**Background**

We are a start-up that releases parasitic wasps against pests in rice and maize. The wasps travel in hollow balls that growers now scatter by hand. We need an agricultural quadcopter drone that carries these balls and drops them one by one over a field. The first aircraft go to farm cooperatives next season, and what we learn there will change the dropping equipment first.

**Goals**

- Drop a single ball on command, at one a second, and report each drop. Balls measure 20 to 25 mm and weigh about 3 g; they must not be crushed.
- Carry at least 600 balls on one fill.
- Carry a rated payload of 16 kg under the body, because denser goods will follow the balls.
- Fly for 10 minutes with the rated payload.
- Pack down for a van by hand, without tools and with nothing taken off.

**Constraints**

- Volume: 60 aircraft a year.
- Energy: one of the 44.4 V, 22 Ah packs that our operators already charge. It measures 156 x 208 x 76 mm, weighs 5.4 kg and is changed in the field.
- In flight order: at most 2.5 m across the blade tips.
- Packed: at most 0.9 x 0.9 m in plan and 0.95 m high.
- Mass with battery, without payload: at most 27 kg, a lift for two people.
- Ground clearance under the dropping equipment: at least 200 mm, for stubble.
- Landing: a hard touchdown at three times the flying weight, also with one side first.
- Environment: outdoors in sun, dew, dust and light rain. Electronics must stay dry.
- Service: cooperatives repair it with hand tools.

---

**What the rotors must lift**

I budget 21 kg for the aircraft with its battery, so 37 kg with 16 kg of payload. A rougher sum of all the pieces gives 24 kg. I therefore size structure and drives for 40 kg, or 98 N a rotor in hover, and for full thrust of about 200 N a rotor.

Rotor diameter decides the flight time. With four 864 mm rotors the swept area is 2.35 m². Ideal hover power at 40 kg is 392^1.5 / √(2 × 1.2 × 2.35) = 3.3 kW. At 64 per cent overall efficiency that is 5.1 kW, or 115 A. At 37 kg it is about 4.5 kW, and 80 per cent of the pack's 977 Wh lasts 10.3 minutes, against 9.2 at 40 kg. Power rises as diameter falls, so 760 mm rotors would give only 9.1 minutes even at 37 kg. I put the rotors 681 mm from the centre. Neighbours are then 963 mm apart, their tips clear each other by 99 mm, and the aircraft is 2,226 mm across.

Each rotor needs about 1.1 kW at the shaft in hover, or 3.6 N m at 2,900 rpm. A direct-drive outrunner rated 4.5 N m does that without a gearbox. Full thrust asks for about 7.3 N m against a peak of 8; that margin rests on the estimated efficiency, so a thrust stand must confirm it or the motor must grow. Two sealed 6001 bearings take the 200 N of thrust, a small part of their static rating. Each speed controller allows 45 A steadily and 90 A for five seconds; hover takes 29 A.

**Getting 2.2 m into 0.9 m**

Folding the front arms forward and the rear arms back would make a package 1.33 m long. Laying them alongside the body doesn't work either: each arm reaches 482 mm past its hinge, while the hinges are about 364 mm apart, so the arms would need two levels. I let each arm swing 130 degrees about a vertical pin until its tube rests in a claw on the next arm's root. An arm can only go home once the next one has been swung clear, so all four move round together. The blades fold too, because fixed propellers, however they are turned, would still spread over more than 1.1 m.

The joint must be stiff in flight. Full thrust 424 mm beyond the joint gives 85 N m, which I don't want on a 6 mm pin. Root and tongue therefore each carry half of a threaded, tapered barrel, and a collar screws over both and squeezes them together. At its foot the root's half carries the moment alone: 85 N m on about 4.6 cm³ is 18 MPa, against a yield of 240 for 6061-T6. A side latch would be quicker, but it would hold one side and leave play on the other. A spring plunger clicks into 36 notches in the collar so that it can't shake loose. A clamped ring stops the loose collar 104 mm out, so nothing comes off.

The arm is a 40 x 37 mm carbon tube, bonded and riveted into the tongue over an inner ferrule. Where it leaves the barrel it sees 74 N m and 44 MPa. Inboard, a 40 mm square aluminium tube with 2 mm walls runs through two milled seats between two 3 mm plates. Its worst section, at the outer cross bolt, sees 38 MPa.

**Blades**

The blades are glass-filled nylon, injection moulded in a left and a right hand, because moulding repeats section and mass from blade to blade. At 4,400 rpm a 0.1 kg blade with its centre about 0.18 m out pulls 3.8 kN. A steel bush sunk into hub and cap takes that pull off the pivot screw. Narrow grooves core the thick neck, which would otherwise mould with voids. I estimate 35 to 38 MPa in the neck, still to be tested. A spin test to overspeed comes before any flight.

**Where battery and balls go**

The pack is 76 mm high and the space between the plates is 50, so it can't go inside the core. On the canopy it would reach 926 mm before any tray or strap, almost at the packing limit. I put it on a deck moulded into the hopper's roof, under the body, where it lifts over the breather and slides out forward. This costs hopper room: about 11 litres remain. At 55 per cent filling that is still some 740 balls of 25 mm.

The legs pass close to the hopper's flanks, so it hangs from them on four lugs. Clamps grip the legs, and a spring pin through each leg carries the load. A different tank can use the same four points. Each leg is a 20 x 2 mm tube splayed 20.7 degrees. If one skid takes three times 40 kg, each of its legs sees 589 N on a 242 mm lever: 143 N m, or 307 MPa. That would bend 6061, so the legs are 7075-T6, which yields at about 500.

**One ball at a time**

A ball falls its own diameter in about 70 ms, so a simple gate would have to shut between two touching balls. I use a disc with six 27 mm pockets instead. Its top stands 20 mm above the floor, level with the smallest ball, so a second ball can't sink in beside the first. A fixed shield with two brushes roofs the single outlet, and only the pocketed ball falls. Above the disc the balls run in a 32 mm trough, too narrow for two rows.

At 10 rpm the disc drops one ball a second. The balls standing over the 86 mm inlet weigh about 5 N, which costs roughly 0.2 N m at the pockets. The worm gearmotor gives 0.7 N m and 30 rpm, and it holds the disc at rest. Magnets index the pockets, and a light barrier in the chute counts the drops. A stalled disc backs off half a pocket and tries again.

**Making sixty a year**

- Plates and brackets are laser cut; joints, hubs and motor housings are turned or milled.
- The claws, skid tees, hopper clamps and drum are sintered PA12, which needs no tool, so the dispenser can change after the first season.
- The two body shells are thermoformed ASA, and the hopper is rotomoulded HDPE.
- I buy the battery, stators and magnet rings, speed controllers, flight electronics, gearmotor, bearings and connectors.

**Leads, assembly and service**

The battery's anti-spark plug enters a socket on the front right leg and is the only isolator. Two heavy leads climb to a distribution board with one plug pair for each arm. The arm's leads run through the hollow fold and lie in a slack wave along the tube, so folding doesn't pull them. The dispenser's cable comes down the front left leg to a screwed connector. As specified, the flight controller stops the motors when the radio link is lost. In the air that would drop the aircraft, so it must be set to land by itself before any flight.

The lower plate, lower shell and leg sockets go together first. Board, arm roots and top plate follow, then legs and skids, the finished arms on their pins, and the hopper with its dispenser. Canopy and propellers come last. Four screws open the canopy, and an arm comes off at its pin once its leads are unplugged.

**Check against the brief**

- Across the tips: met, 2,226 mm.
- Packed: met, about 780 x 660 mm and 854 mm high. The skids set the width.
- Mass without payload: met, 21 kg budgeted and 24 kg by the rougher sum.
- Ground clearance: met, 225 mm.
- 600 balls: met, also at 25 mm.
- 16 kg payload: met on thrust, about twice the weight at 40 kg. The weight also pulls on threaded inserts in the soft HDPE hopper and in the printed hopper clamps; both need a pull and creep test. The hopper itself holds only about 3 kg of balls, so denser goods may need their own tank.
- 10 minutes at rated payload: missed. By calculation it is 10.3 minutes at the budgeted 21 kg, but only about 9.2 at the 24 kg that the pieces add up to, and 10 minutes allow no more than about 21.7 kg, or 4.7 kW. It needs larger rotors before release: even at 24 kg, 960 mm would give 9.2 × 960 / 864 = 10.2 minutes at about 2.46 m across the tips, but that leaves only 2 per cent for the weight they add. The longer arms, the folded package and the motors have to be worked out again, because full thrust would then ask for 7.3 × 960 / 864 = 8.1 N m against a peak of 8. The first aircraft goes on the scales and then hovers with 16 kg, to measure the flight time. With balls alone it flies well over 10 minutes.
- One ball a second: met on speed. Single drops and unharmed balls are to be tested over the whole size range, and so is the count of the light barrier, which is reported to the flight controller over a core of the dispenser's cable.
- Hard landing: the legs hold by calculation; the socket screws, the lower plate and the printed fittings are to be tested.
- Rain, dew and dust: open, and to be tested. Seam, floor rim and the cable ports in the lower plate are sealed, but each fold has a 4 mm gap into its lead bore, and the root tube behind it is open to the core. It needs a seal round the leads, which isn't in the model yet.
- Sun: the ASA shells stand it; UV-stabilised grades for hopper, blades and printed parts still have to be specified.
- Packing without tools: met. Repair needs only hand tools, except where joints are bonded, riveted, pressed, soldered or welded.
- Battery: met; the tray takes the given pack with 0.6 mm of play sideways, and two straps release it.

One weakness I can't leave: the lift circuit has no fuse, because a blown one would drop the aircraft. A short does that too and can start a fire, so before any aircraft goes out, a main fuse that carries full thrust and still clears a short in the thinner arm leads must go in right behind the socket on the leg. It has to hold 360 A for 5 s, yet open before a short burns the insulation of an arm lead, whose 3.3 mm² of copper stand 1,500 A for little more than 0.1 s. Its rating has to be worked out from the fuse's curve and the pack's short-circuit current, which I don't know yet; its size then settles the holder and the way of the lead. If no single fuse does both, each arm needs its own as well. The model doesn't have this fuse yet, and it still has the 864 mm rotors and the arms sized for them.

design.py (build123d, millimetres) builds the pieces and their assembly, and ends with product, the parts list, where each made piece names the folder of its shop programs. Its other words: bodies: what moves as one, the first standing still; joins: how the copies of a body hold; joints: a tree, each at 0 in the pose drawn; stops: copies that meet at the end of a range; followers: pushed along until they touch; cables: drawn only; order: each copy with the way it comes from, and how far; show: about six seconds of the product at work; bends: pressed aside as the other moves; carries: the load of its use; yearly: how many are made in a year; spec: the ratings, loads, sizes and flows of such a product; drives: what moves each axis; tools: tool points with their payload; balances: it walks, flies, swims or balances; tolerances: datums, sizes and fits that matter, by piece. Part 1 of 4:

FILE: design.py
"""T16 folding agricultural quadcopter with a hopper and a dispenser for wasp balls."""
import functools
import math

from build123d import *


# Screw holes
CLEAR_M3, CLEAR_M4, CLEAR_M5 = 3.4, 4.5, 5.5
INSERT_M4, INSERT_M5 = 5, 7
WIDE_WASHER, HEAVY_WASHER = (15, 5.3, 1.2), (15, 5.3, 2)  # ISO 7093 and DIN 7349 for M5
CLINCH_M4, STANDOFF_M3, STANDOFF_M4 = 5.4, 4.2, 7.1

# Fits, on the diameter
SEAT_G5, SEAT_N6, SEAT_BONDED = -0.01, -0.015, 0.02  # ISO 286 bearing seats, near the middle of their bands
BOND_PLAY, PRINT_PLAY = 0.4, 0.4

# Skeleton; arms are counted front right, rear right, rear left, front left
ARM_Z, ROTOR_R = 744, 681
ARM_ANGLES = (-45, 45, 135, 225)
ARM_NAMES = ("front right", "rear right", "rear left", "front left")
ROTOR_HANDS = (-1, 1, -1, 1)  # 1 turns anticlockwise from above
HINGE_R, HINGE_Y, FOLD_RANGE = 257, 33, 130
FOLD_POSE = (0, 0, 0, 23)
COLLAR_POSE = (56, 64, 104, 104)  # mm out from the locked place
HUB_POSE = (3, -3, 3, 0)
BLADE_POSE = 92

# Core, about the arms' plane
PLATE_T, SEAT_H, SEAT_W, SEAT_T, SEAT_PLAY = 3, 50, 64, 14, 0.25
SEAT_RADII, SEAT_BOLT_Y = (105, 139), (-26, 0, 26)
DECK, CORE_TOP = -SEAT_H / 2, SEAT_H / 2 + PLATE_T
PLATE_PLAN = (132, 147, 51, 189, 15)  # half width, diagonal, spine half width, half length, nose chamfer
SEAL_T, SEAL_W, SEAL_SQUEEZE, HATCH_R = 2, 15, 1, 88
DRAIN_D, CORE_DRAINS = 3, [(0, -80), (0, 80)]
ROOT_W, ROOT_WALL, ROOT_CORNER, ROOT_FROM, ROOT_TO = 40, 2, 8, 96, 252
SHELL_SCREWS = [(x, y) for y in (-178, 178) for x in (-36, 36)]
CABLE_PORTS, CABLE_PORT_D = [(108, -38), (108, -20), (-108, -42)], 14
BATTERY_LEAD_D, DISPENSER_CABLE_D = 8, 6
BRACKET_T, BRACKET_L, BRACKET_DROP, BRACKET_FROM, BRACKET_X, BRACKET_Y = 2, 56, 13.4, 116, 123, (-20, 20)
BOARD_W, BOARD_CHAMFER, BOARD_T, BOARD_LIFT = 124, 18, 2, 10 - PLATE_T
BOARD_SCREWS = [(x, y) for x in (-55, 55) for y in (-22, 22)]
DRIVE_PLUG_R, BATTERY_TERMINALS, AUX_PLUG = 52, [(52, -9), (52, 9)], (-38, -18)
TERMINAL_PITCH, TERMINAL_HOLE = 2.54, 1.5  # press-fit M6 terminals
XT90, XT30 = (10.2, 20.8, 38, 10.9), (5.2, 10.2, 16, 5)  # mated pairs: thickness, width, length, pitch
CONTROLLER, CONTROLLER_PAD_T = (48, 72, 22), 3
MODULE_Y, POWER_MODULE, RECEIVER = 122, (40, 54, 15), (32, 52, 14)  # power module ahead, receiver behind
MAST_Y, MAST_H, MAST_SCREW_X, PUCK_Y = -112, 36, (-22, 22), -72

# Canopy and lower shell, about their seam
SEAM_Z, SEAM_GAP, SHELL_WALL, SHELL_DEPTH, SHELL_ROUND = 755, 0.5, 2, 50, 5
BODY_HALF_W, BODY_DIAGONAL, SPINE_HALF_W, BODY_HALF_L, NOSE_CHAMFER = 142, 155, 62, 200, 17
CANOPY_DRAFT, SHELL_DRAFT = 4, 5
SPINE_LINE = [(-196, 55), (-186, 67), (-92, 87), (-34, 95), (-4, 95), (186, 58), (196, 48)]  # y, z
SPINE_TOP_HALF_W, SPINE_BEVEL = 42, 42
WING_EAVE, WING_BEVEL, WING_PEAK = 29, (6, 12), (58, 20, 75)
NOTCH_W, NOTCH_H, NOTCH_CORNER = 56, 48, 3
GROMMET_W, GROMMET_H = 68, 59
PORT_W, PORT_H, BEZEL = 16, 7, (24, 15, 1.5)
SEAM_LAP, SEAM_SEAL_T, SEAM_SQUEEZE = (6, 3), 1.5, 0.25  # under and over the seam
CANOPY_SCREW_Z, ANTENNA_Z, ANTENNA_STUD = 6, -14, 6.5
PANEL, PANEL_GLUE, SEAL_WASHER_T = (60, 46, 1), 0.15, 0.8

# Fold joint, about the hinge's station on the arm
TUBE_D, TUBE_BORE, TUBE_FROM, TUBE_PAST_ROTOR = 40, 37, 5, 18
TUBE_L = ROTOR_R + TUBE_PAST_ROTOR - HINGE_R - TUBE_FROM
ARM_TUBE_PLAY, FERRULE_D, FERRULE_BORE, FERRULE_L = 0.2, 36.8, 33.5, 62
SLEEVE_W, SLEEVE_FROM, RIVET_X, RECESS_X, RECESS = 48, -61, (-52, -33), -43, (24, 18, 4.4)
BLOCK_FROM, SHOULDER_X, TONGUE_FROM, PARTING_GAP, MILL_R = -26, 12, 4, 0.8, 4.4  # inside corners are round
CABLE_BORE = 32
BARREL_D, LAND_D, THREAD_FROM, THREAD_TO = 56, 52.6, 21, 35
THREAD_PITCH, THREAD_DEPTH, THREAD_TIP, THREAD_ANGLE, THREAD_PLAY = 4, 1.5, 1.6, 30, 0.3
THREAD_CHAMFER = (BARREL_D - LAND_D) / 2  # 45 degrees to below the root, so that no turn runs out in a feather edge
CONE = ((37, 26), (55, 24))  # station, radius
KNUCKLE_R, KNUCKLE_H, LUG_GAP, LUG_GAP_FROM = 8.5, 27.8, 30, -11
RIB_SLOTS, RIB_SLOT_W, RIB_SLOT_TO = (-12, -6, 0, 6, 12), 4, -14
FORK_FROM, FORK_Y, FORK_FLOOR = -15, -40, -27.5
PIN_D, PIN_PLAY, BUSH_SEAT, BUSH_PRESS, BUSH_L, BUSH_FLANGE = 6, 0.04, 8, 0.04, 8, (12, 1)  # the clevis pin is 6 h11
BUSH_BORE = 6.05  # as reamed; it closes when the bush is pressed in
TUBE_RIVET_X, TUBE_RIVET_ANGLE, RIVET_SEAT_R, RIVET_SEAT_D = (17, 45), 45, 22.8, 7
FOLD_RIVET, TUBE_RIVET, RIVET_PLAY = (4, 10), (3.2, 10), 0.1  # ISO 15983 blind rivets: diameter, body length
PLUNGER_X, PLUNGER, PLUNGER_SEAT, PLUNGER_BALL, PLUNGER_TRAVEL = 17, (5, 6), 5.1, 4, 0.9  # set with retaining compound
COLLAR_X, COLLAR_D, COLLAR_L, COLLAR_TRAVEL = 15, 63, 56, 104
GRIP_D, GRIP_Z, GRIP_ARC, GRIP_FLANK_R = 66, (4, 42), 63, 5
SKIRT_BORE, SKIRT_L, NOTCHES, NOTCH_DEPTH, COLLAR_RELIEF = 57, 7, 36, 0.6, 6
RING_W, RING_D, RING_SCREW_Z, EAR_W = 9, 46, -31, 10
CLAW_ALONG, CLAW_T, CLAW_H, CLAW_BOLT, JAW_T = 316, 12, 32, (-2, -33.5), 5.5
LINER_T, LINER_LIP, LIP_ANGLE = 2, 13, 68

# Drive, about the rotor axis on the tube's centre line
CLAMP_FROM, CLAMP_TO, CLAMP_D, CLAMP_TOP, FLANGE_T = -51, 38, 46, 23, 4
CLAMP_EAR_W, CLAMP_BOTTOM, CLAMP_SLIT, CLAMP_SCREW_Z, CLAMP_SCREW_X = 16, -37, 2, -28, (-39, -13, 13)
CLAMP_SLOT_X, CLAMP_SLOT, CLAMP_HOLE_X, CLAMP_HOLE_D = (-30, 12), (16, 4), (-17, -1, 26), 3.3
WIRE_WAY_X, WIRE_WAY = 25, (18, 24)
CASE_FROM, CASE_W, CASE_H, CASE_CORNER, LID_T = -82, 62, 19, 7, 2
CASE_WALL, CASE_ROOF, CASE_SCREW_X, CASE_SCREW_Y = 2.5, 4, (-70, -40, 12), 27
CASE_Z = CLAMP_TOP + LID_T
MOTOR_Z = CASE_Z + CASE_H
SPEED_CONTROLLER, SPEED_CONTROLLER_X, PHASE_X, PHASE_WAY, PHASE_PITCH, COVER_SCREW_Y = (84, 37, 10), -31, -68, (14, 26), 8, 17
CHANNEL_X, CHANNEL, CHANNEL_DEPTH = -54, (34, 14, 4.5), 2.4  # takes the phase leads under the motor
LAMP_L, LENS_D, LENS_H, LAMP_TAB_T = 17, 24, 3, 3.2
LAMP_SCREWS, LAMP_TAP = [(-4.5, -30), (4.5, -30)], 6
LAMP_WALL, LAMP_BOARD_D, LAMP_BOARD_T, LAMP_PLUG_Y = 2.4, 36, 1.6, -10
LAMP_ROUND, LAMP_RIB_ROUND = LAMP_WALL / 2, LAMP_WALL / 4  # inside corners and rib roots

# Motor, from its seat on the housing
MOTOR_D, BASE_D, BASE_T, BASE_SEAT_D, BASE_RIM_T = 104, 100, 4.5, 60, 1.2
BASE_HUB_D, BASE_H, MOTOR_SCREW_R, MOTOR_TAP_DEPTH = 54, 28, 21, 10
BASE_VENTS, VENT_W, VENT_R = 12, 13, (36.5, 41)
BEARING_6001, SPACER_L, LOWER_BEARING_Z = (12, 28, 8, 17.1), 6, 4  # bore, outside, width, inner ring
UPPER_BEARING_Z = LOWER_BEARING_Z + BEARING_6001[2] + SPACER_L
REGISTER_ROOM = 0.2  # the base seats on the housing, not on its bearings
REGISTER_DEPTH = SPACER_L - LOWER_BEARING_Z + REGISTER_ROOM
BEARING_TOP = UPPER_BEARING_Z + BEARING_6001[2]
STATOR_D, STATOR_H, STATOR_Z = 96, 16, 8
BAND_Z, BAND_H, BAND_BORE = 7, 20, 100.4
BELL_Z = BAND_Z + BAND_H
BELL_RIM_H, BELL_H, BELL_WINDOWS, WINDOW_Z, WINDOW_R, WINDOW_D = 9, 11, 18, (2, 7), 46, 16
BELL_BORE, BELL_SPIGOT, BELL_PRESS, BELL_ROOF_Z, BELL_BOSS_D, BELL_BOSS_Z = 97, 2.8, 0.08, 7.5, 40, 2
ROTOR_MAGNETS, ROTOR_MAGNET, KEY_H, KEY_GAP = 42, (2.2, 5.8), 2.2, 6
SHAFT_SEAT_D, SHAFT_PRESS, SHAFT_HEAD_D, SHAFT_HEAD_H, SHAFT_END, SHAFT_TAP = 15, 0.04, 19, 3, LOWER_BEARING_Z + 0.5, 12
INNER_SPACER = (16, 12.1, SPACER_L)
CIRCLIP_8, CLIP_5 = (7.6, 10.6, 0.8), (5, 11, 0.7)  # DIN 471 and DIN 6799: groove, outside, thickness

# Propeller, 34 x 12.5 inch
PIVOT_R, HUB_W, HUB_T, HUB_SCREW_PITCH = 30, 30, 7, 20
EYE_D, EYE_T, EYE_BORE = 30, 10, 10
CORING_W, EYE_CORING, NECK_FLOOR, NECK_RUN_OUT = 1.8, 2.4, 1, 16  # narrow grooves keep the thick root free of voids
NECK_GROOVES = [(11.4, 7, 66, 2.6), (5.6, 12, 80, 1), (-0.4, 13, 80, -0.7), (-6.4, 12, 70, -1.8), (-11.4, 7, 23, 0.5)]  # ahead, from, to, floor at the outer end
WASHER_D, WASHER_T, WAVE_WASHER, WAVE_GAP, BUSH_SUNK = 28, 0.5, (26, 10.5), 0.7, 1.5  # a wave spring presses with 150 N and sets the blade's friction
CAP_Z = HUB_T + EYE_T + 2 * WASHER_T + WAVE_GAP
BLADE_BUSH = (EYE_BORE - 0.04, 5.3, CAP_Z - HUB_T + 2 * BUSH_SUNK)  # sunk into hub and cap, it takes the blade's 4 kN off the screw
CAP_T, CAP_BOSS_H, CAP_BOSS_D, CAP_BLOCK_L, CAP_BLOCK_H, CAP_RIB_L, CAP_RIB_H = 4, 2.8, 12, 28.4, 5, 20, 2
BLADE_ROWS = [  # station, chord, thickness, pitch angle, leading edge ahead, leading edge up
    (20, 29, 9.4, 0, 14, 0.1), (45, 38, 9, 9, 16, 2), (75, 55, 6.5, 18, 20, 6), (110, 73, 5.4, 19, 25, 8.5),
    (160, 71, 4.8, 15, 25, 8), (220, 62, 4.2, 11.5, 22, 7.5), (290, 50, 3.4, 9, 18, 7.5), (345, 39, 2.7, 7.5, 13, 7.5),
    (380, 28, 2.1, 6.5, 8, 7.5), (402, 12, 1.6, 6, 0, 7)]
TRAILING_EDGE = 0.9

# Landing gear; stations are measured up the leg from the skid's axis
SKID_X, SKID_L, LEG_SPLAY = 364, 560, 20.7
LEG_Y = (SEAT_RADII[1] - SEAT_BOLT_Y[2]) / math.sqrt(2)  # under a bolt of the outer arm seat
LEG_D, LEG_WALL, LEG_FROM, LEG_TO = 20, 2, 13, 713
SKID_CHAMFER = 0.4
FOAM_D, FOAM_BORE, FOAM_L = 50, 19, 183
FITTING_D, TEE_L, TEE_H, TEE_BOLT = 27, 28, 38, 27
SOCKET_D, SOCKET_DEPTH, SOCKET_BOLT, SOCKET_NECK, SOCKET_FLANGE = 26, 28, 14, 36, (36, 28, 12, 3)
SOCKET_FROM = LEG_TO - SOCKET_DEPTH
SOCKET_SCREW_X, SOCKET_SCREW_Y = 93.5, (-7, 7)
BACKING, BACKING_R = (19, 34, 2), sum(SEAT_RADII) / 2  # between the arm seats
SOCKET_WINDOW_X, SOCKET_WINDOW = 106, (42, 32, 13, 4)
HANGER_AT, HANGER_L, HANGER_X, HANGER_H, HANGER_EAR_X = 552, 30, 148, 27, 17
HANGER_PIN = (4, 26)  # ISO 8752
HANGER_INSERT_L, HANGER_FLANGE = 12, (10, 2)  # the screw clamps the hopper's lug against the insert's flange, which lies flush in its boss
HOLDER_AT, HOLDER_X, HOLDER, HOLDER_RINGS = 628, 24, (22, 26, 46), (-24, 16)
POWER_SOCKET, POWER_PITCH, POWER_PIN_D, POWER_SHROUD, PLUG_L = (16, 22, 34), 17, 10, (1.2, 14), 18  # QS10; the shroud's wall and depth
POWER_EAR_PITCH, POWER_EAR_D, POWER_EAR_T = 40, 7, 1.5

# Hopper, about its belt
HOPPER_Z, HOPPER_WALL, HOPPER_ROUND = 514, 4, 9
HOPPER_HALF_W, HOPPER_FRONT, HOPPER_TOP, HOPPER_BOTTOM = 136, -165, 71, -106
HOPPER_REAR = 265
HOPPER_FACETS = {  # three corners of each face on the right side
    "side": ((HOPPER_HALF_W, 0, 0), (HOPPER_HALF_W, 100, 0), (HOPPER_HALF_W, 0, 10)),
    "front": ((0, HOPPER_FRONT, 0), (70, HOPPER_FRONT, 0), (0, HOPPER_FRONT, 40)),
    "rear": ((0, HOPPER_REAR, 0), (70, HOPPER_REAR, 0), (0, HOPPER_REAR, 40)),
    "top": ((0, 100, HOPPER_TOP), (100, 100, HOPPER_TOP), (0, 200, HOPPER_TOP)),
    "bottom": ((0, 0, HOPPER_BOTTOM), (50, 0, HOPPER_BOTTOM), (0, 50, HOPPER_BOTTOM)),
    "ramp": ((0, HOPPER_FRONT, 40), (70, HOPPER_FRONT, 40), (0, 85, HOPPER_TOP)),
    "shoulder": ((HOPPER_HALF_W, 0, 18), (HOPPER_HALF_W, 100, 18), (110, 100, HOPPER_TOP)),
    "front corner": ((HOPPER_HALF_W, -108, 0), (72, HOPPER_FRONT, 0), (72, HOPPER_FRONT, 40)),
    "haunch": ((110, 105, HOPPER_TOP), (70, 200, HOPPER_TOP), (HOPPER_HALF_W, 130, 18)),
    "rear corner": ((HOPPER_HALF_W, 170, 0), (60, HOPPER_REAR, 0), (60, HOPPER_REAR, 40)),
    "flank": ((HOPPER_HALF_W, 0, -13), (HOPPER_HALF_W, 100, -13), (101, 0, -78)),
    "bilge": ((101, 0, -78), (101, 100, -78), (67, 0, HOPPER_BOTTOM)),
    "chin": ((0, HOPPER_FRONT, -27), (70, HOPPER_FRONT, -27), (0, -127, -64)),
    "throat": ((0, -127, -64), (70, -127, -64), (0, -62, HOPPER_BOTTOM)),
    "cheek": ((HOPPER_HALF_W, -108, -4), (70, HOPPER_FRONT, -24), (72, -62, HOPPER_BOTTOM)),
    "tail": ((0, HOPPER_REAR, -14), (70, HOPPER_REAR, -14), (0, 70, HOPPER_BOTTOM)),
}
DECK_Z, LEDGE_Z, BREATHER_Z, BREATHER_Y, BREATHER_D = 21, 46, 33, -142, 10
HOPPER_INSERT, BOSS_WALL = (7, 10, 8.5), 4.3  # diameter, length, thread
TIE_MOUNT = (13, 6, 1.5)  # width, height, floor
STRAP_X, STRAP_W, STRAP_T = (-21, 21), 20, 1.2
HOPPER_POCKETS = [  # middle x, half width, front, rear, floor
    (0, 81, -127, 83, DECK_Z), (0, 88, 52, 107, LEDGE_Z), (0, 24, -200, -90, BREATHER_Z),
    *((x, half, -123, 79, DECK_Z - 4) for x, half in zip((*STRAP_X, -69, 69), (11, 11, 7, 7)))]
FILLER_Y, FILLER_FOOT_D, FILLER_STEP, FILLER_D, FILLER_TOP, FILLER_PITCH, FILLER_BORE = 190, 110, 87, 84, 99, 3, 70
FILLER_CAP_D, FILLER_CAP_H, FILLER_CAP_BEVEL, FLUTES, FLUTE_D, FLUTE_DEPTH = 93, 15, 1.5, 16, 12, 1.2
FILLER_SPIGOT_D, FILLER_CAP_ROOF, THREAD_RELIEF, GASKET_T = 78, 2.5, (85, 5), 1.5
DISH = [(65, -115), (74, -90)]  # radius, z
OUTLET_D, OUTLET_END, OUTLET_BORE = 118, -150, 100
LUG_T, LUG_BASE, LUG_L, LUG_W, LUG_SCREW_Y, LUG_SCREW_HOLE, LUG_HOLE = 12, 4, 42, 16, (-15, 15), 5, 8  # the wide holes take up the moulding's scatter
BATTERY, BATTERY_Y, BATTERY_PAD_T = (156, 208, 76), -22, 5
TRAY_T, TRAY_L, TRAY_LIP, TRAY_PLAY = 1.5, 196, 16, 0.6
TRAY_SCREWS = [(x, y) for x in (-47, 47) for y in (-76, 76)]
PLUG_SCREW_X, PLUG_TAB_T, PLUG_WALL = -12, 4, 1.6
M8_BODY_D, M8_SOCKET_L, M8_PLUG_L, M8_THREAD_L = 10, 16, 26, 6  # IEC 61076-2-104 connector
STOP_Y, STOP_BAR, STOP_BOSS_D = 94, (66, 9, 6), 13

# Dispenser, from its underside
DRUM_Z, DRUM_D, DRUM_WALL, DRUM_SEAM, DRUM_SHOULDER, DRUM_NECK_Z, DRUM_H, DRUM_NECK_D = 225, 206, 3, 30, 87, 147, 163, 127
DRUM_SCREW_Z, DRUM_SCREW_ANGLES = 154, (35, 125, 215, 305)
JACKET_SCREW_Z, JACKET_SCREW_ANGLES, JACKET_PLAY = 81, (105, 225, 345), 0.3
INLET_ANGLE, INLET_Z, INLET_D = 253, 66, 10
FLOOR_Z, FLOOR_T, FLOOR_D, BASE_SCREW_R, BASE_SCREW_Z, LINER_R = 34, 6, 199.2, 94.5, 27, 89
FLOOR_TOP = FLOOR_Z + FLOOR_T
DISC_Z, DISC_D, DISC_T, DISC_BORE = FLOOR_TOP + 1, 176, 19, 52
POCKETS, POCKET_R, POCKET_D, DROP_D, MAGNET_R, CONE_SCREW_R, POCKET_MOUTH = 6, 70, 27, 32, 42, 34, 1  # for balls of 20 to 25
GUIDE_R = POCKET_R + POCKET_D / 2 + 0.5  # the liner above the disc; a ball that lies against it stands over the pockets
MAGNET, MAGNET_SEAT, MAGNET_FLOOR, PEG_D = (6, 3), 6.2, 1, 5.4
RELIEF_R, RELIEF_D, RELIEF_DEPTH = 66, 34, 15
BEARING_698, DISC_BEARING_Z = (8, 19, 6, 11.5), (21, 33)  # from the floor's top
TOWER_D, TOWER_H, TOWER_FLANGE_D, TOWER_FLANGE_T, TOWER_BORE, TOWER_SCREW_R = 28, 47, 48, 4.5, 17, 19
LIP_SEAL = (8, 22, 6)
COUPLING_D, COUPLING_Z, SET_SCREW_Z, SPINDLE_TOP, SPINDLE_D = 14, (1, 19), 7, 63, 7.96
DRIVE_PIN, DRIVE_PIN_Z, DRIVE_PIN_HOLE = (3, 20), 50.6, 3.1  # ISO 2338
CONE_D, CONE_H, CONE_HUB_D, CONE_SHOULDER = 92, 46, 37, 24
FINGER_R, FINGER_D, FINGER_L, FINGER_SUNK = 10, 8, 67, 13
HOOD_BORE, HOOD_TOP, BAFFLE_BORE, BAFFLE_Z = 42, 90, 86, 129
GEARMOTOR_SCREWS, GEARMOTOR_SHAFT_D = [(x, y) for x in (-9, 9) for y in (-24, 9)], 6  # JGY-370
DRIVER_AT, DRIVER, DRIVER_SCREW_PITCH = (54, -4, 10), (52, 76, 1.6), (44, 68)
DRIVER_PLUGS = {"inlet": (0, -31, 0), "motor": (-20, -10, 90), "index": (-20, 10, 90), "barrier": (-2, 30, 0), "signal": (20, 8, 90)}  # x, y, turn
XH_PITCH, PH_PITCH = 2.5, 2  # JST plugs of the inlet and the gearmotor

ON_BASE = (Align.CENTER, Align.CENTER, Align.MIN)
HANGING = (Align.CENTER, Align.CENTER, Align.MAX)
X, Y, Z = Vector(1, 0, 0), Vector(0, 1, 0), Vector(0, 0, 1)


def sin(degrees):
    return math.sin(math.radians(degrees))


def cos(degrees):
    return math.cos(math.radians(degrees))


def tan(degrees):
    return math.tan(math.radians(degrees))


def polar(radius, angle):
    return radius * cos(angle), radius * sin(angle)


def circle_of(radius, count, start=0):
    return [polar(radius, start + 360 * k / count) for k in range(count)]


def facing(point, way):
    """A place at the point whose z axis looks that way."""
    return Plane(origin=point, z_dir=way).location


def spot(frame, *point):
    return (frame * Pos(*point)).position


def heading(frame, way):
    return spot(frame, *way) - frame.position


def outline(plane, points):
    """A closed outline of straight lines, facing as its plane does."""
    turning = sum(a[0] * b[1] - b[0] * a[1] for a, b in zip(points, [*points[1:], points[0]]))
    with BuildSketch(plane) as sketch:
        Polygon(*(points if turning > 0 else points[::-1]), align=None)
    return sketch.sketch


def tube(outside, bore, length):
    with BuildPart() as piece:
        with BuildSketch():
            Circle(outside / 2)
            Circle(bore / 2, mode=Mode.SUBTRACT)
        extrude(amount=length)
    return piece.part


def facet(a, b, c):
    """The plane through three corners, looking away from the origin."""
    a, b, c = Vector(a), Vector(b), Vector(c)
    normal = (b - a).cross(c - a).normalized()
    return Plane(origin=a, z_dir=normal if normal.dot(a) > 0 else -normal)


def mirrored(planes, ends=(1,)):
    """The planes with their images on the left, and at the other end if ends is (1, -1)."""
    found = {}
    for plane in planes:
        for sx in (1, -1):
            for sy in ends:
                point, way = (Vector(v.X * sx, v.Y * sy, v.Z) for v in (plane.origin, plane.z_dir))
                found[tuple(round(v, 4) + 0 for v in way)] = Plane(origin=point, z_dir=way)
    return list(found.values())


def faceted(planes, radius, inset=0):
    """A block cut back to its facets, with all edges rounded; inset gives the room inside a wall of that thickness."""
    with BuildPart() as block:
        Box(900, 900, 900)
        for plane in planes:
            split(bisect_by=plane.offset(-radius), keep=Keep.BOTTOM)
        offset(amount=radius - inset, kind=Kind.ARC)
    return block.part


# ---------------------------------------------------------------- Body shells

def wall(distance, angle, draft):
    """A wall at that distance from the middle on the seam, leaning in above it (below it, if the draft is negative)."""
    return Plane(origin=(*polar(distance, angle), 0), z_dir=(*polar(cos(draft), angle), sin(draft)))


def wing_walls(draft):
    return [wall(BODY_HALF_W, 0, draft), wall(BODY_DIAGONAL, 45, draft), wall(BODY_HALF_L - 25, 90, draft)]


def spine_walls(draft):
    return [wall(SPINE_HALF_W, 0, draft), wall(BODY_HALF_L, 90, draft), wall((SPINE_HALF_W + BODY_HALF_L - NOSE_CHAMFER) * cos(45), 45, draft)]


def on_flank(side, y, z, inset=0):
    """A place on the canopy's or the lower shell's side wall, looking out."""
    draft = CANOPY_DRAFT if z > 0 else -SHELL_DRAFT
    way = Vector(side * cos(draft), 0, sin(draft))
    return Plane(origin=Vector(side * (BODY_HALF_W - z * tan(draft)), y, z) - way * inset, x_dir=Y, z_dir=way).location


@functools.cache
def canopy_form(inset):
    """A bevelled spine between two hipped wings, run on below the seam."""
    below = Plane(origin=(0, 0, -15), z_dir=-Z)
    roof = []
    for (y0, z0), (y1, z1) in zip(SPINE_LINE, SPINE_LINE[1:]):
        top = facet((0, y0, z0), (0, y1, z1), (SPINE_TOP_HALF_W, y0, z0))
        roof += [top, Plane(origin=(SPINE_TOP_HALF_W, y0, z0), z_dir=top.z_dir * cos(SPINE_BEVEL) + X * sin(SPINE_BEVEL))]
    lean, brow_z = WING_EAVE * tan(CANOPY_DRAFT), WING_EAVE + WING_BEVEL[1]
    eave, brow = (Vector(BODY_HALF_W - step, (BODY_DIAGONAL - step) / cos(45) - BODY_HALF_W + step, z) for step, z in ((lean, WING_EAVE), (lean + WING_BEVEL[0], brow_z)))
    hips = [facet(brow, brow + along, corner) for along in (Y, Y - X) for corner in (eave, WING_PEAK)]
    with BuildPart() as form:
        add(faceted(mirrored([below, *spine_walls(CANOPY_DRAFT)], (1, -1)) + mirrored(roof), SHELL_ROUND, inset))
        add(faceted(mirrored([below.offset(-3), *wing_walls(CANOPY_DRAFT), *hips, Plane.XY.offset(WING_PEAK[2] + 4)], (1, -1)), SHELL_ROUND, inset))
    return form.part


@functools.cache
def shell_form(inset):
    """The tray under the core, run on above the seam."""
    above, floor = Plane.XY.offset(22), Plane(origin=(0, 0, -SHELL_DEPTH), z_dir=-Z)
    with BuildPart() as form:
        add(faceted(mirrored([above, floor, *spine_walls(-SHELL_DRAFT)], (1, -1)), SHELL_ROUND, inset))
        add(faceted(mirrored([above.offset(-3), floor.offset(-3), *wing_walls(-SHELL_DRAFT)[:2], wall(BODY_HALF_L - 34, 90, -SHELL_DRAFT)], (1, -1)), SHELL_ROUND, inset))
    return form.part


def arm_notches():
    with BuildPart() as notches:
        for angle in ARM_ANGLES:
            with BuildSketch(Plane(origin=(*polar(BODY_DIAGONAL, angle), ARM_Z - SEAM_Z), x_dir=polar(1, angle + 90), z_dir=polar(1, angle))):
                RectangleRounded(NOTCH_W, NOTCH_H, NOTCH_CORNER)
            extrude(amount=10, both=True)
    return notches.part


CANOPY_SCREWS = [on_flank(side, y, CANOPY_SCREW_Z) for side in (1, -1) for y in BRACKET_Y]
ANTENNAS = [on_flank(side, 0, ANTENNA_Z) for side in (1, -1)]
SOCKET_WINDOWS = [Rot(0, 0, turn) * Pos(SOCKET_WINDOW_X, end * LEG_Y) for turn in (0, 180) for end in (1, -1)]


def pointed(length, width, point, radius):
    """A rounded oblong with both corners toward +x cut off."""
    with BuildSketch() as plan:
        Rectangle(length, width)
        chamfer(plan.vertices().group_by(Axis.X)[-1], point)
        fillet(plan.vertices(), radius)
    return plan.sketch


def make_canopy():
    with BuildPart() as canopy:
        add(canopy_form(0))
        add(canopy_form(SHELL_WALL), mode=Mode.SUBTRACT)
        split(bisect_by=Plane.XY.offset(SEAM_GAP / 2), keep=Keep.TOP)
        add(arm_notches(), mode=Mode.SUBTRACT)
        with Locations(*CANOPY_SCREWS):
            Cylinder(CLEAR_M4 / 2, 10, mode=Mode.SUBTRACT)
    return canopy.part


def make_lower_shell():
    window = pointed(*SOCKET_WINDOW)
    with BuildPart() as shell:
        add(shell_form(0))
        add(shell_form(SHELL_WALL), mode=Mode.SUBTRACT)
        split(bisect_by=Plane.XY.offset(-SEAM_GAP / 2), keep=Keep.BOTTOM)
        add(arm_notches(), mode=Mode.SUBTRACT)
        with Locations((0, -BODY_HALF_L, 0)):
            Box(PORT_W, 12, 2 * PORT_H, mode=Mode.SUBTRACT)
        with BuildSketch(Plane.XY.offset(-SHELL_DEPTH)):
            with Locations(*SOCKET_WINDOWS):
                add(window)
            with Locations(*CABLE_PORTS):
                Circle(CABLE_PORT_D / 2)
            with Locations(*SHELL_SCREWS):
                Circle(CLEAR_M4 / 2)
        extrude(amount=10, mode=Mode.SUBTRACT)
        with Locations(*ANTENNAS):
            Cylinder(ANTENNA_STUD / 2, 10, mode=Mode.SUBTRACT)
    return shell.part


def make_canopy_panel():
    with BuildPart() as panel:
        with BuildSketch():
            RectangleRounded(*PANEL[:2], 2)
        extrude(amount=PANEL[2])
    return panel.part


PORT_DRAFT = Vector(0, -cos(SHELL_DRAFT), -sin(SHELL_DRAFT))
BEZEL_PLACE = Plane(origin=(0, PORT_H / 2 * tan(SHELL_DRAFT) - BODY_HALF_L, -PORT_H / 2), x_dir=X, z_dir=PORT_DRAFT).offset(PANEL_GLUE).location


def make_port_bezel():
    with BuildPart() as bezel:
        with BuildSketch():
            RectangleRounded(*BEZEL[:2], 2)
            RectangleRounded(PORT_W - 1, PORT_H - 1, 1, mode=Mode.SUBTRACT)
        extrude(amount=BEZEL[2])
    return bezel.part


def shell_plan(inset, radius):
    return body_plan(BODY_HALF_W - inset, BODY_DIAGONAL - inset, SPINE_HALF_W - inset, BODY_HALF_L - inset, NOSE_CHAMFER - inset * (2 - 1 / cos(45)), radius)


def layer(form, low, high):
    with BuildPart() as slab:
        add(form)
        with Locations((0, 0, low)):
            Box(4 * BODY_HALF_W, 4 * BODY_HALF_L, high - low, align=ON_BASE, mode=Mode.INTERSECT)
    return slab.part


@functools.cache
def seam_seals():
    """A T profile: its stem fills the seam, one leg is bonded in the lower shell, and the other presses on the canopy."""
    with BuildPart() as seal:
        add(layer(shell_form(SHELL_WALL), -SEAM_LAP[0], -SEAM_GAP / 2))
        add(layer(shell_form(SHELL_WALL / 2), -SEAM_GAP / 2, SEAM_GAP / 2))
        add(layer(canopy_form(SHELL_WALL - SEAM_SQUEEZE), SEAM_GAP / 2, SEAM_LAP[1]))
        add(shell_form(SHELL_WALL + SEAM_SEAL_T), mode=Mode.SUBTRACT)
        add(arm_notches(), mode=Mode.SUBTRACT)
        with Locations((0, -BODY_HALF_L, -PORT_H / 2)):
            Box(PORT_W - 1, 12, PORT_H - 1, mode=Mode.SUBTRACT)
        with Locations((BODY_HALF_W, 0, SEAM_GAP)):  # here the canopy bracket laps the seam
            Box(12, BRACKET_L, SEAM_LAP[1], align=ON_BASE, mode=Mode.SUBTRACT)
    return seal.solids()


def make_side_seal():
    return seam_seals().sort_by(Axis.X)[-1]


def make_nose_seal():
    return seam_seals().sort_by(Axis.Y)[0]


def make_tail_seal():
    return seam_seals().sort_by(Axis.Y)[-1]


def make_arm_grommet():
    """Its neck fills the notches of both shells; z runs out along the arm."""
    with BuildPart() as grommet:
        with BuildSketch():
            RectangleRounded(GROMMET_W, GROMMET_H, 9)
        extrude(amount=3)
        fillet(grommet.edges().group_by(Axis.Z)[-1], 1.5)
        with BuildSketch():
            RectangleRounded(NOTCH_W, NOTCH_H, NOTCH_CORNER)
        extrude(amount=-7)
        with BuildSketch(Plane.XY.offset(3)):
            RectangleRounded(ROOT_W + 8, ROOT_W + 8, ROOT_CORNER + 4)
        extrude(amount=6, taper=18)
        with BuildSketch():
            RectangleRounded(ROOT_W - 0.7, ROOT_W - 0.7, ROOT_CORNER)
        extrude(amount=10, both=True, mode=Mode.SUBTRACT)
    return grommet.part


# ---------------------------------------------------------------- Hopper

def on_hopper(face, x, y, side=1):
    """The place on a sloping or level face of the hopper at that point of the plan; side -1 is its image on the left."""
    plane = facet(*HOPPER_FACETS[face])
    normal, corner = plane.z_dir, plane.origin
    return facing((side * x, y, corner.Z - (normal.X * (x - corner.X) + normal.Y * (y - corner.Y)) / normal.Z), (side * normal.X, normal.Y, normal.Z))


FLANK = Plane(on_hopper("flank", 110, 45))
PLUG_SEAT = Rot(0, 0, 180) * Plane(origin=FLANK.origin, x_dir=Y, z_dir=FLANK.z_dir).location
HOPPER_CLIPS = [on_hopper("shoulder", 131, -35, side) for side in (1, -1)]
HOPPER_INSERTS = [
    *HOPPER_CLIPS, *(facing((side * HOPPER_HALF_W, end * LEG_Y + y, 0), X * side) for side in (1, -1) for end in (-1, 1) for y in LUG_SCREW_Y),
    PLUG_SEAT * Pos(PLUG_SCREW_X, 0), *(facing((*polar(OUTLET_D / 2, angle), DRUM_Z + DRUM_SCREW_Z - HOPPER_Z), polar(1, angle)) for angle in DRUM_SCREW_ANGLES),
    *(Pos(x, y + BATTERY_Y, DECK_Z) for x, y in TRAY_SCREWS),
    *(Pos(x, STOP_Y, LEDGE_Z) for x in (-76, 0, 76)),
    *(facing((x, HOPPER_FRONT, -8), -Y) for x in (-19, 19)),
    *(on_hopper(face, x, y, side) for face, x, y in (("chin", 40, -136), ("throat", 40, -90), ("ramp", 51, -148), ("ramp", 103, -114), ("ramp", 103, -102), ("top", 43, 127)) for side in (1, -1))]


@functools.cache
def hopper_form(inset):
    """The shut moulding, or with inset the room inside it."""
    with BuildPart() as form:
        add(faceted(mirrored([facet(*corners) for corners in HOPPER_FACETS.values()]), HOPPER_ROUND, inset))
        for x, half, front, rear, floor in HOPPER_POCKETS:
            sides = [Plane(origin=(*corner, floor), z_dir=way - Z * tan(10)) for corner, way in (((x + half, 0), X), ((x - half, 0), -X), ((0, rear), Y), ((0, front), -Y))]
            add(faceted([*sides, Plane(origin=(0, 0, floor), z_dir=-Z), Plane.XY.offset(120)], 3, -inset), mode=Mode.SUBTRACT)
        foot, top = FILLER_FOOT_D / 2 - inset, FILLER_STEP - inset
        with BuildSketch(Plane.XZ.offset(-FILLER_Y)) as filler:
            Polygon((0, HOPPER_TOP - 6), (foot + 11 - inset / 2, HOPPER_TOP - 6), (foot + 1, HOPPER_TOP + 4 - inset / 2), (foot, top), (0, top), align=None)
            fillet(filler.vertices().sort_by_distance((foot, top, 0))[0], 6 - inset)
        revolve(axis=Axis((0, FILLER_Y, 0), Z))
        outlet = OUTLET_D / 2 - inset
        with BuildSketch(Plane.XZ) as spout:
            Polygon((0, OUTLET_END + inset), (outlet, OUTLET_END + inset), (outlet, DISH[0][1] - 8 + 0.4 * inset),
                    *((r - 0.9 * inset, z + inset / 2) for r, z in DISH), (0, DISH[1][1] + inset / 2), align=None)
            fillet(spout.vertices().sort_by_distance((outlet, OUTLET_END, 0))[0], 7 - inset)
        revolve(axis=Axis.Z)
    return form.part


def hopper_moulding():
    """The hopper as it leaves the mould, with the skin grown round every core pin."""
    d, length, _ = HOPPER_INSERT
    with BuildPart() as boss:
        with Locations((0, 0, -HOPPER_WALL / 2)):
            Cylinder(d / 2 + BOSS_WALL, length + BOSS_WALL - HOPPER_WALL / 2, align=HANGING)
        fillet(boss.edges().sort_by(Axis.Z)[0], BOSS_WALL)
    with BuildPart() as hopper:
        add(hopper_form(0))
        add(hopper_form(HOPPER_WALL), mode=Mode.SUBTRACT)
        with Locations(*HOPPER_INSERTS):
            add(boss.part)
            Cylinder(d / 2, length, align=HANGING, mode=Mode.SUBTRACT)
    return hopper.part


def make_hopper():  # holds 11 litres, about 1000 balls
    with BuildPart() as hopper:
        add(hopper_moulding())
        with Locations((0, FILLER_Y, FILLER_STEP)):
            Cylinder(FILLER_SPIGOT_D / 2, 3 * HOPPER_WALL, mode=Mode.SUBTRACT)
        with Locations((0, 0, OUTLET_END)):
            Cylinder(OUTLET_BORE / 2, 3 * HOPPER_WALL, mode=Mode.SUBTRACT)
        with Locations((0, BREATHER_Y, BREATHER_Z)):
            Cylinder(BREATHER_D / 2, 3 * HOPPER_WALL, mode=Mode.SUBTRACT)
    return hopper.part


NECK_H = FILLER_TOP - FILLER_STEP
NECK_PROFILE = [(FILLER_SPIGOT_D / 2 - 0.6, -HOPPER_WALL), (FILLER_SPIGOT_D / 2 - 0.05, 0.6 - HOPPER_WALL), (FILLER_SPIGOT_D / 2 - 0.05, 0), (FILLER_D / 2, 0), (FILLER_D / 2, NECK_H)]


def make_filler_neck():  # spin-welded into the hopper
    with BuildPart() as neck:
        revolve(outline(Plane.XZ, [*NECK_PROFILE, (FILLER_BORE / 2, NECK_H), (FILLER_BORE / 2, -HOPPER_WALL)]), Axis.Z)
    return neck.part


def make_filler_cap():
    with BuildPart() as cap:
        Cylinder(FILLER_CAP_D / 2, FILLER_CAP_H, align=ON_BASE)
        chamfer(cap.edges().sort_by(Axis.Z)[-1], FILLER_CAP_BEVEL)
        with Locations((0, 0, FILLER_CAP_H - FILLER_CAP_ROOF)):
            Cylinder(FILLER_D / 2, FILLER_CAP_H, align=HANGING, mode=Mode.SUBTRACT)
            Cylinder(THREAD_RELIEF[0] / 2, THREAD_RELIEF[1], align=HANGING, mode=Mode.SUBTRACT)
        with PolarLocations((FILLER_CAP_D + FLUTE_D) / 2 - FLUTE_DEPTH, FLUTES):
            Cylinder(FLUTE_D / 2, FILLER_CAP_H, align=ON_BASE, mode=Mode.SUBTRACT)
    return cap.part


def make_cap_gasket():
    return tube(THREAD_RELIEF[0] - 0.6, FILLER_BORE, GASKET_T)


def make_neck_gasket():  # stretched on the hopper's outlet, it sheds rain over the dispenser's collar
    return tube(DRUM_NECK_D + 3, OUTLET_D - 1, GASKET_T)


PLUG_AXIS_Z = (M8_BODY_D + BOND_PLAY) / 2 + PLUG_WALL


def make_plug_holder():  # takes the dispenser's half of the M8 connector
    with BuildPart() as holder:
        with BuildSketch():
            SlotCenterPoint((PLUG_SCREW_X / 2, 0), (0, 0), M8_SOCKET_L - 3)
        extrude(amount=PLUG_TAB_T)
        Box(2 * PLUG_AXIS_Z, M8_SOCKET_L - 3, 2 * PLUG_AXIS_Z, align=ON_BASE)
        with Locations(facing((0, 0, PLUG_AXIS_Z), Y)):
            Hole((M8_BODY_D + BOND_PLAY) / 2)
        with Locations((PLUG_SCREW_X, 0)):
            Hole(CLEAR_M4 / 2)
    return holder.part


def make_battery_stop():
    with BuildPart() as bar:
        with BuildSketch():
            RectangleRounded(*STOP_BAR[:2], 2)
            Circle(STOP_BOSS_D / 2)
        extrude(amount=STOP_BAR[2])
        with Locations((0, 0, STOP_BAR[2])):
            CounterBoreHole(CLEAR_M4 / 2, 4, 2)
    return bar.part


def tray_openings():
    with BuildSketch() as openings:
        with Locations(*TRAY_SCREWS):
            Circle(CLEAR_M5 / 2)
        with GridLocations(66, 18, 2, 8):
            SlotOverall(54, 11)
    return openings.sketch


def make_battery_tray():  # its lips hold the pack sideways
    with BuildPart() as tray:
        for wall, mode in ((TRAY_T, Mode.ADD), (0, Mode.SUBTRACT)):
            with BuildSketch(Plane.XZ) as section:
                with Locations((0, TRAY_LIP)):
                    Rectangle(BATTERY[0] + TRAY_PLAY + 2 * wall, TRAY_LIP - TRAY_T + wall, align=(Align.CENTER, Align.MAX))
                fillet(section.vertices().group_by(Axis.Y)[0], TRAY_T + wall)
            extrude(amount=TRAY_L / 2, both=True, mode=mode)
        extrude(tray_openings(), TRAY_T, mode=Mode.SUBTRACT)
    return tray.part


def make_battery_pad():
    with BuildPart() as pad:
        with BuildSketch():
            RectangleRounded(BATTERY[0] - 8, TRAY_L - 4, 6)
            with Locations(*TRAY_SCREWS):
                Circle(5, mode=Mode.SUBTRACT)
        extrude(amount=BATTERY_PAD_T)
    return pad.part


def make_hopper_lug():
    """x runs out from the hopper's side."""
    reach = HANGER_X - HOPPER_HALF_W
    with BuildPart() as lug:
        with BuildSketch() as plan:
            Rectangle(LUG_BASE, LUG_L, align=(Align.MIN, Align.CENTER))
            Rectangle(reach, LUG_W, align=(Align.MIN, Align.CENTER))
            with Locations((reach, 0)):
                Circle(LUG_W / 2)
            fillet(plan.vertices().sort_by_distance((LUG_BASE, 0, 0))[:2], 3.5)
            with Locations((reach, 0)):
                Circle(LUG_HOLE / 2, mode=Mode.SUBTRACT)
        extrude(amount=LUG_T / 2, both=True)
        with Locations(*(facing((0, y, 0), X) for y in LUG_SCREW_Y)):
            Hole(LUG_SCREW_HOLE / 2)
    return lug.part


# ---------------------------------------------------------------- Propeller

def aerofoil(row, hand):
    """A cambered section across the blade, with its leading edge toward hand x y."""
    x, chord, thickness, pitch, ahead, up = row

    def point(u, side):
        half = 5 * (thickness - TRAILING_EDGE / 3) * (0.2969 * u ** 0.5 - 0.126 * u - 0.3516 * u ** 2 + 0.2843 * u ** 3 - 0.1036 * u ** 4)  # NACA four-digit
        rise = side * (half + u * TRAILING_EDGE / 2) + 0.12 * bool(pitch) * chord * u * (1 - u)
        return hand * (ahead - u * chord * cos(pitch) - rise * sin(pitch)), up - u * chord * sin(pitch) + rise * cos(pitch)

    shares = [(k / 8) ** 2 for k in range(9)]
    points = [point(u, 1) for u in shares[:0:-1]] + [point(u, -1) for u in shares]
    with BuildSketch(Plane.YZ.offset(x)) as section:
        with BuildLine():
            add(Edge.make_spline([Vector(*p) for p in points], parameters=[float(k) for k in range(len(points))]))
            Line(points[-1], points[0])
        make_face()
    return section.sketch


def blade_wing(hand):
    with BuildPart() as wing:
        loft([aerofoil(row, hand) for row in BLADE_ROWS])
    return wing.part


def blade_eye():
    """It runs out in a wedge into the blade's neck."""
    face, shank, end = EYE_T / 2, BLADE_ROWS[0][0] + 2, BLADE_ROWS[0][0] + 18
    with BuildPart() as eye:
        with BuildSketch():
            SlotCenterPoint((shank / 2, 0), (0, 0), EYE_D)
        extrude(amount=face, both=True, taper=1)
        extrude(outline(Plane.XZ, [(-EYE_D, -face), (shank + 3, -face), (end, 2 - face), (end, face - 2), (shank + 3, face), (-EYE_D, face)]), EYE_D, both=True, mode=Mode.INTERSECT)
        Hole(EYE_BORE / 2 + 0.1)
    return eye.part


def eye_coring(way):
    """The ring groove in the eye's upper (1) or lower (-1) face."""
    middle, floor = (EYE_D + EYE_BORE) / 4, EYE_T / 2 - EYE_CORING
    with BuildPart() as ring:
        revolve(outline(Plane.XZ, [(middle + side * (CORING_W / 2 + flare), way * z) for side, flare, z in ((-1, -0.2, floor), (1, -0.2, floor), (1, 0.2, EYE_T - floor), (-1, 0.2, EYE_T - floor))]), Axis.Z)
    return ring.part


def neck_coring(hand):
    """Grooves along the underside of the neck; they run out in ramps."""
    with BuildPart() as grooves:
        for ahead, start, end, floor in NECK_GROOVES:
            run = Vector(end - start, 0, floor - NECK_FLOOR)
            for depth, flare, run_out in ((0, -0.3, 0), (EYE_T - 2, 0.3, NECK_RUN_OUT)):
                with BuildSketch(Plane(origin=(start - flare, hand * ahead, NECK_FLOOR), x_dir=run, z_dir=Y.cross(run)).offset(depth)):
                    Rectangle(end - start + run_out, CORING_W + flare, align=(Align.MIN, Align.CENTER))
            loft(ruled=True)
    return grooves.part


def blade(hand):
    with BuildPart() as piece:
        add(blade_wing(hand))
        add(blade_eye())
        add([eye_coring(1), eye_coring(-1), neck_coring(hand)], mode=Mode.SUBTRACT)
    return piece.part


def make_blade_cw():
    return blade(-1)


def make_blade_ccw():
    return blade(1)


PIVOTS = [(PIVOT_R, 0), (-PIVOT_R, 0)]
HUB_SCREWS = [(x * HUB_SCREW_PITCH / 2, y * HUB_SCREW_PITCH / 2) for x, y in ((1, 1), (-1, 1), (-1, -1), (1, -1))]


def make_propeller_hub():
    with BuildPart() as hub:
        with BuildSketch():
            SlotCenterToCenter(2 * PIVOT_R, HUB_W)
            Circle(SHAFT_HEAD_D / 2, mode=Mode.SUBTRACT)
            with Locations(*HUB_SCREWS):
                Circle(CLEAR_M4 / 2, mode=Mode.SUBTRACT)
            with Locations(*PIVOTS):
                Circle(5 / 2, mode=Mode.SUBTRACT)
        extrude(amount=HUB_T)
        with Locations(*((x, y, HUB_T) for x, y in PIVOTS)):
            Cylinder(EYE_BORE / 2, BUSH_SUNK, align=HANGING, mode=Mode.SUBTRACT)
    return hub.part


def make_hub_cap():
    """The block underneath stops the folded blades."""
    with BuildPart() as cap:
        with BuildSketch():
            SlotCenterToCenter(2 * PIVOT_R, HUB_W)
        extrude(amount=CAP_T)
        Box(CAP_BLOCK_L, HUB_W, CAP_BLOCK_H, align=HANGING)
        Box(CAP_RIB_L, HUB_W, CAP_T + CAP_RIB_H, align=ON_BASE)
        with Locations(*((x, y, CAP_T) for x, y in PIVOTS)):
            Cone(CAP_BOSS_D / 2 + CAP_BOSS_H, CAP_BOSS_D / 2, CAP_BOSS_H, align=ON_BASE)
            Hole(CLEAR_M5 / 2)
        with Locations(*PIVOTS):
            Cylinder(EYE_BORE / 2, BUSH_SUNK, align=ON_BASE, mode=Mode.SUBTRACT)
    return cap.part


def make_blade_bush():
    outside, bore, length = BLADE_BUSH
    with BuildPart() as bush:
        Cylinder(outside / 2, length, align=ON_BASE)
        chamfer(bush.edges().filter_by(GeomType.CIRCLE), 0.3)
        Hole(bore / 2)
    return bush.part

# ---------------------------------------------------------------- Core

def round_arms(points):
    """Points given on one arm, repeated on all four."""
    return [(x * cos(angle) - y * sin(angle), x * sin(angle) + y * cos(angle)) for angle in ARM_ANGLES for x, y in points]


SEAT_BOLTS = round_arms([(x, y) for x in SEAT_RADII for y in SEAT_BOLT_Y])
LEG_BOLTS = [(x, y) for x, y in SEAT_BOLTS if abs(x) > SOCKET_WINDOW_X]  # these run on into the leg sockets
NUT_BOLTS = [point for point in SEAT_BOLTS if point not in LEG_BOLTS]
SOCKET_SCREWS = [(side * SOCKET_SCREW_X, end * LEG_Y + y) for side in (1, -1) for end in (-1, 1) for y in SOCKET_SCREW_Y]
BRACKET_SCREWS = [(side * BRACKET_X, y) for side in (1, -1) for y in BRACKET_Y]
MAST_SCREWS = [(x, MAST_Y) for x in MAST_SCREW_X]


def body_plan(half_width, diagonal, spine, half_length, nose, radius):
    across = diagonal / cos(45)
    quarter = [(half_width, across - half_width), (spine, across - spine), (spine, half_length - nose), (spine - nose, half_length)]
    half = quarter + [(-x, y) for x, y in quarter[::-1]]
    with BuildSketch() as plan:
        Polygon(*half, *((-x, -y) for x, y in half), align=None)
        fillet(plan.vertices(), radius)
    return plan.sketch


def make_lower_plate():
    with BuildPart() as plate:
        with BuildSketch():
            add(body_plan(*PLATE_PLAN, 5))
            for points, d in ((NUT_BOLTS, CLINCH_M4), (LEG_BOLTS + SOCKET_SCREWS, CLEAR_M4), (BOARD_SCREWS, STANDOFF_M3), (SHELL_SCREWS, STANDOFF_M4), (CABLE_PORTS, CABLE_PORT_D), (CORE_DRAINS, DRAIN_D)):
                with Locations(*points):
                    Circle(d / 2, mode=Mode.SUBTRACT)
        extrude(amount=PLATE_T)
    return plate.part


def make_top_plate():
    with BuildPart() as plate:
        with BuildSketch():
            add(body_plan(*PLATE_PLAN, 5))
            with Locations(*SEAT_BOLTS, *BRACKET_SCREWS):
                Circle(CLEAR_M4 / 2, mode=Mode.SUBTRACT)
            with Locations(*MAST_SCREWS):
                Circle(CLINCH_M4 / 2, mode=Mode.SUBTRACT)
            with GridLocations(0, 304, 1, 2):
                RectangleRounded(64, 48, 12, mode=Mode.SUBTRACT)
        extrude(amount=PLATE_T)
        with BuildSketch() as hatch:
            RegularPolygon(HATCH_R, 8, major_radius=False, rotation=22.5)
            fillet(hatch.vertices(), 12)
        extrude(amount=PLATE_T, mode=Mode.SUBTRACT)
    return plate.part


def make_floor_seal():  # bonded under the lower plate's rim; its lip presses on the lower shell and shuts out what splashes in round the legs
    inset = SHELL_WALL + (SEAM_Z - ARM_Z + CORE_TOP) * tan(SHELL_DRAFT) - SEAL_SQUEEZE
    outer, inner, flange = shell_plan(inset, 3), shell_plan(inset + SEAL_W, 3), pointed(*SOCKET_WINDOW)
    with BuildPart() as seal:
        with BuildSketch():
            add(outer)
            add(inner, mode=Mode.SUBTRACT)
            with Locations(*SOCKET_WINDOWS):
                add(flange, mode=Mode.SUBTRACT)
            with Locations(*NUT_BOLTS, *SHELL_SCREWS):
                Circle(4.2, mode=Mode.SUBTRACT)
        extrude(amount=SEAL_T)
    return seal.part


def bent_strip(line, thickness, width):
    """A strip of sheet along the middle line in XZ, bent to an inside radius of its thickness."""
    with BuildPart() as strip:
        with BuildLine(Plane.XZ) as path:
            FilletPolyline(*line, radius=1.5 * thickness)
        with BuildSketch(Plane(origin=(line[0][0], 0, line[0][1]), x_dir=Y, z_dir=X)):
            Rectangle(width, thickness)
        sweep(path=path.wire())
    return strip.part


BRACKET_FRAME = Pos(BRACKET_X, 0, ARM_Z + SEAT_H / 2 - BRACKET_T)
BRACKET_HOLES = [BRACKET_FRAME.inverse() * Pos(0, 0, SEAM_Z) * on_flank(1, y, CANOPY_SCREW_Z, SHELL_WALL) for y in BRACKET_Y]
BRACKET_MIDDLE = spot(BRACKET_HOLES[0], 0, 0, -BRACKET_T / 2)
BRACKET_LINE = [(BRACKET_FROM - BRACKET_X, BRACKET_T / 2), *((BRACKET_MIDDLE.X - (z - BRACKET_MIDDLE.Z) * tan(CANOPY_DRAFT), z) for z in (BRACKET_T / 2, BRACKET_T - BRACKET_DROP))]
MAST_LINE, MAST_W = [(-8, BRACKET_T / 2), (12, BRACKET_T / 2), (12, MAST_H - BRACKET_T / 2), (62, MAST_H - BRACKET_T / 2)], 58


def make_canopy_bracket():
    with BuildPart() as bracket:
        add(bent_strip(BRACKET_LINE, BRACKET_T, BRACKET_L))
        with Locations(*BRACKET_HOLES, *(Pos(0, y) for y in BRACKET_Y)):
            Cylinder(CLINCH_M4 / 2, 3 * BRACKET_T, mode=Mode.SUBTRACT)
    return bracket.part


def make_compass_bracket():
    with BuildPart() as bracket:
        add(bent_strip(MAST_LINE, BRACKET_T, MAST_W))
        with Locations(*((0, y) for y in MAST_SCREW_X)):
            Hole(CLEAR_M4 / 2)
    return bracket.part


def make_arm_seat():  # bonded on the root tube; z runs along the arm, y up
    with BuildPart() as seat:
        with BuildSketch():
            RectangleRounded(SEAT_W, SEAT_H, 1)
            RectangleRounded(ROOT_W + SEAT_PLAY, ROOT_W + SEAT_PLAY, ROOT_CORNER, mode=Mode.SUBTRACT)
        extrude(amount=SEAT_T / 2, both=True)
        with Locations(*(facing((x, 0, 0), Y) for x in SEAT_BOLT_Y)):
            Hole(CLEAR_M4 / 2)
    return seat.part


ROOT_HOLES = [*((Vector(x - ROOT_FROM, 0, 0), Z, 4.2) for x in SEAT_RADII), *((Vector(HINGE_R + x - ROOT_FROM, 0, 0), Y, FOLD_RIVET[0] + RIVET_PLAY) for x in RIVET_X)]


def make_root_tube():
    with BuildPart() as root:
        with BuildSketch(Plane.YZ):
            RectangleRounded(ROOT_W, ROOT_W, ROOT_CORNER)
            RectangleRounded(ROOT_W - 2 * ROOT_WALL, ROOT_W - 2 * ROOT_WALL, ROOT_CORNER - ROOT_WALL, mode=Mode.SUBTRACT)
        extrude(amount=ROOT_TO - ROOT_FROM)
        for point, way, d in ROOT_HOLES:
            with Locations(facing(point, way)):
                Hole(d / 2)
    return root.part


def make_distribution_board():
    with BuildPart() as board:
        with BuildSketch() as plan:
            Rectangle(BOARD_W, BOARD_W)
            chamfer(plan.vertices(), BOARD_CHAMFER)
            with Locations(*BOARD_SCREWS):
                Circle(3.2 / 2, mode=Mode.SUBTRACT)
            with Locations(*BATTERY_TERMINALS), GridLocations(TERMINAL_PITCH, TERMINAL_PITCH, 5, 5):
                Circle(TERMINAL_HOLE / 2, mode=Mode.SUBTRACT)
            for points, d in ((round_arms([(DRIVE_PLUG_R, y * XT90[3] / 2) for y in (1, -1)]), 3.8), ([(AUX_PLUG[0], AUX_PLUG[1] + y * XT30[3] / 2) for y in (1, -1)], 2.7)):
                with Locations(*points):
                    Circle(d / 2, mode=Mode.SUBTRACT)
        extrude(amount=BOARD_T)
    return board.part


def make_controller_pad():  # damps the flight controller
    with BuildPart() as pad:
        with BuildSketch():
            RectangleRounded(CONTROLLER[0] - 4, CONTROLLER[1] - 4, 4)
            RectangleRounded(CONTROLLER[0] - 24, CONTROLLER[1] - 24, 3, mode=Mode.SUBTRACT)
        extrude(amount=CONTROLLER_PAD_T)
    return pad.part


# ---------------------------------------------------------------- Fold joint

def thread_turn(floor, mouth):
    """One turn of a trapezoidal groove about z, between those radii."""
    flare = THREAD_TIP / 2 + abs(mouth - floor) * tan(THREAD_ANGLE / 2)
    with BuildPart() as groove:
        with BuildLine() as path:
            Helix(THREAD_PITCH, THREAD_PITCH, BARREL_D / 2)
        sweep(outline(Plane.XZ, [(floor, -THREAD_TIP / 2), (mouth, -flare), (mouth, flare), (floor, THREAD_TIP / 2)]), path.wire(), is_frenet=True)
    return groove.part


OUTWARD = Plane.YZ.location
BARREL_BORE = TUBE_D + ARM_TUBE_PLAY
BARREL_PROFILE = [(LAND_D / 2, SHOULDER_X), (LAND_D / 2, THREAD_FROM), (BARREL_D / 2, THREAD_FROM + THREAD_CHAMFER), (BARREL_D / 2, THREAD_TO), *((r, x) for x, r in CONE)]
TUBE_RIVET_WAYS = [Vector(0, *polar(1, side * TUBE_RIVET_ANGLE)) for side in (1, -1)]
TUBE_RIVETS = [facing(X * x + way * RIVET_SEAT_R, way) for x in TUBE_RIVET_X for way in TUBE_RIVET_WAYS]
CLAMP_RIVETS = [facing(X * (ROTOR_R - HINGE_R + CLAMP_HOLE_X[0]) + way * (CLAMP_D / 2), way) for way in (Y, -Y)]
TUBE_RIVET_HOLE = TUBE_RIVET[0] + RIVET_PLAY
PLUNGER_FACE = facing((PLUNGER_X, SKIRT_BORE / 2 + NOTCH_DEPTH - PLUNGER_TRAVEL, 0), Y)


@functools.cache
def barrel():
    """The threaded and tapered barrel that root and tongue share, before it is bored; z runs along the arm."""
    groove = thread_turn(BARREL_D / 2 - THREAD_DEPTH, BARREL_D / 2 + 0.5)
    with BuildPart() as piece:
        revolve(outline(Plane.XZ, [(0, SHOULDER_X), *BARREL_PROFILE, (0, CONE[1][0])]), Axis.Z)
        for turn in range(-1, 5):
            with Locations((0, 0, THREAD_FROM + turn * THREAD_PITCH)):
                add(groove, mode=Mode.SUBTRACT)
    return piece.part


def corners_at(sketch, *points):
    return [sketch.vertices().sort_by_distance((*point, 0))[0] for point in points]
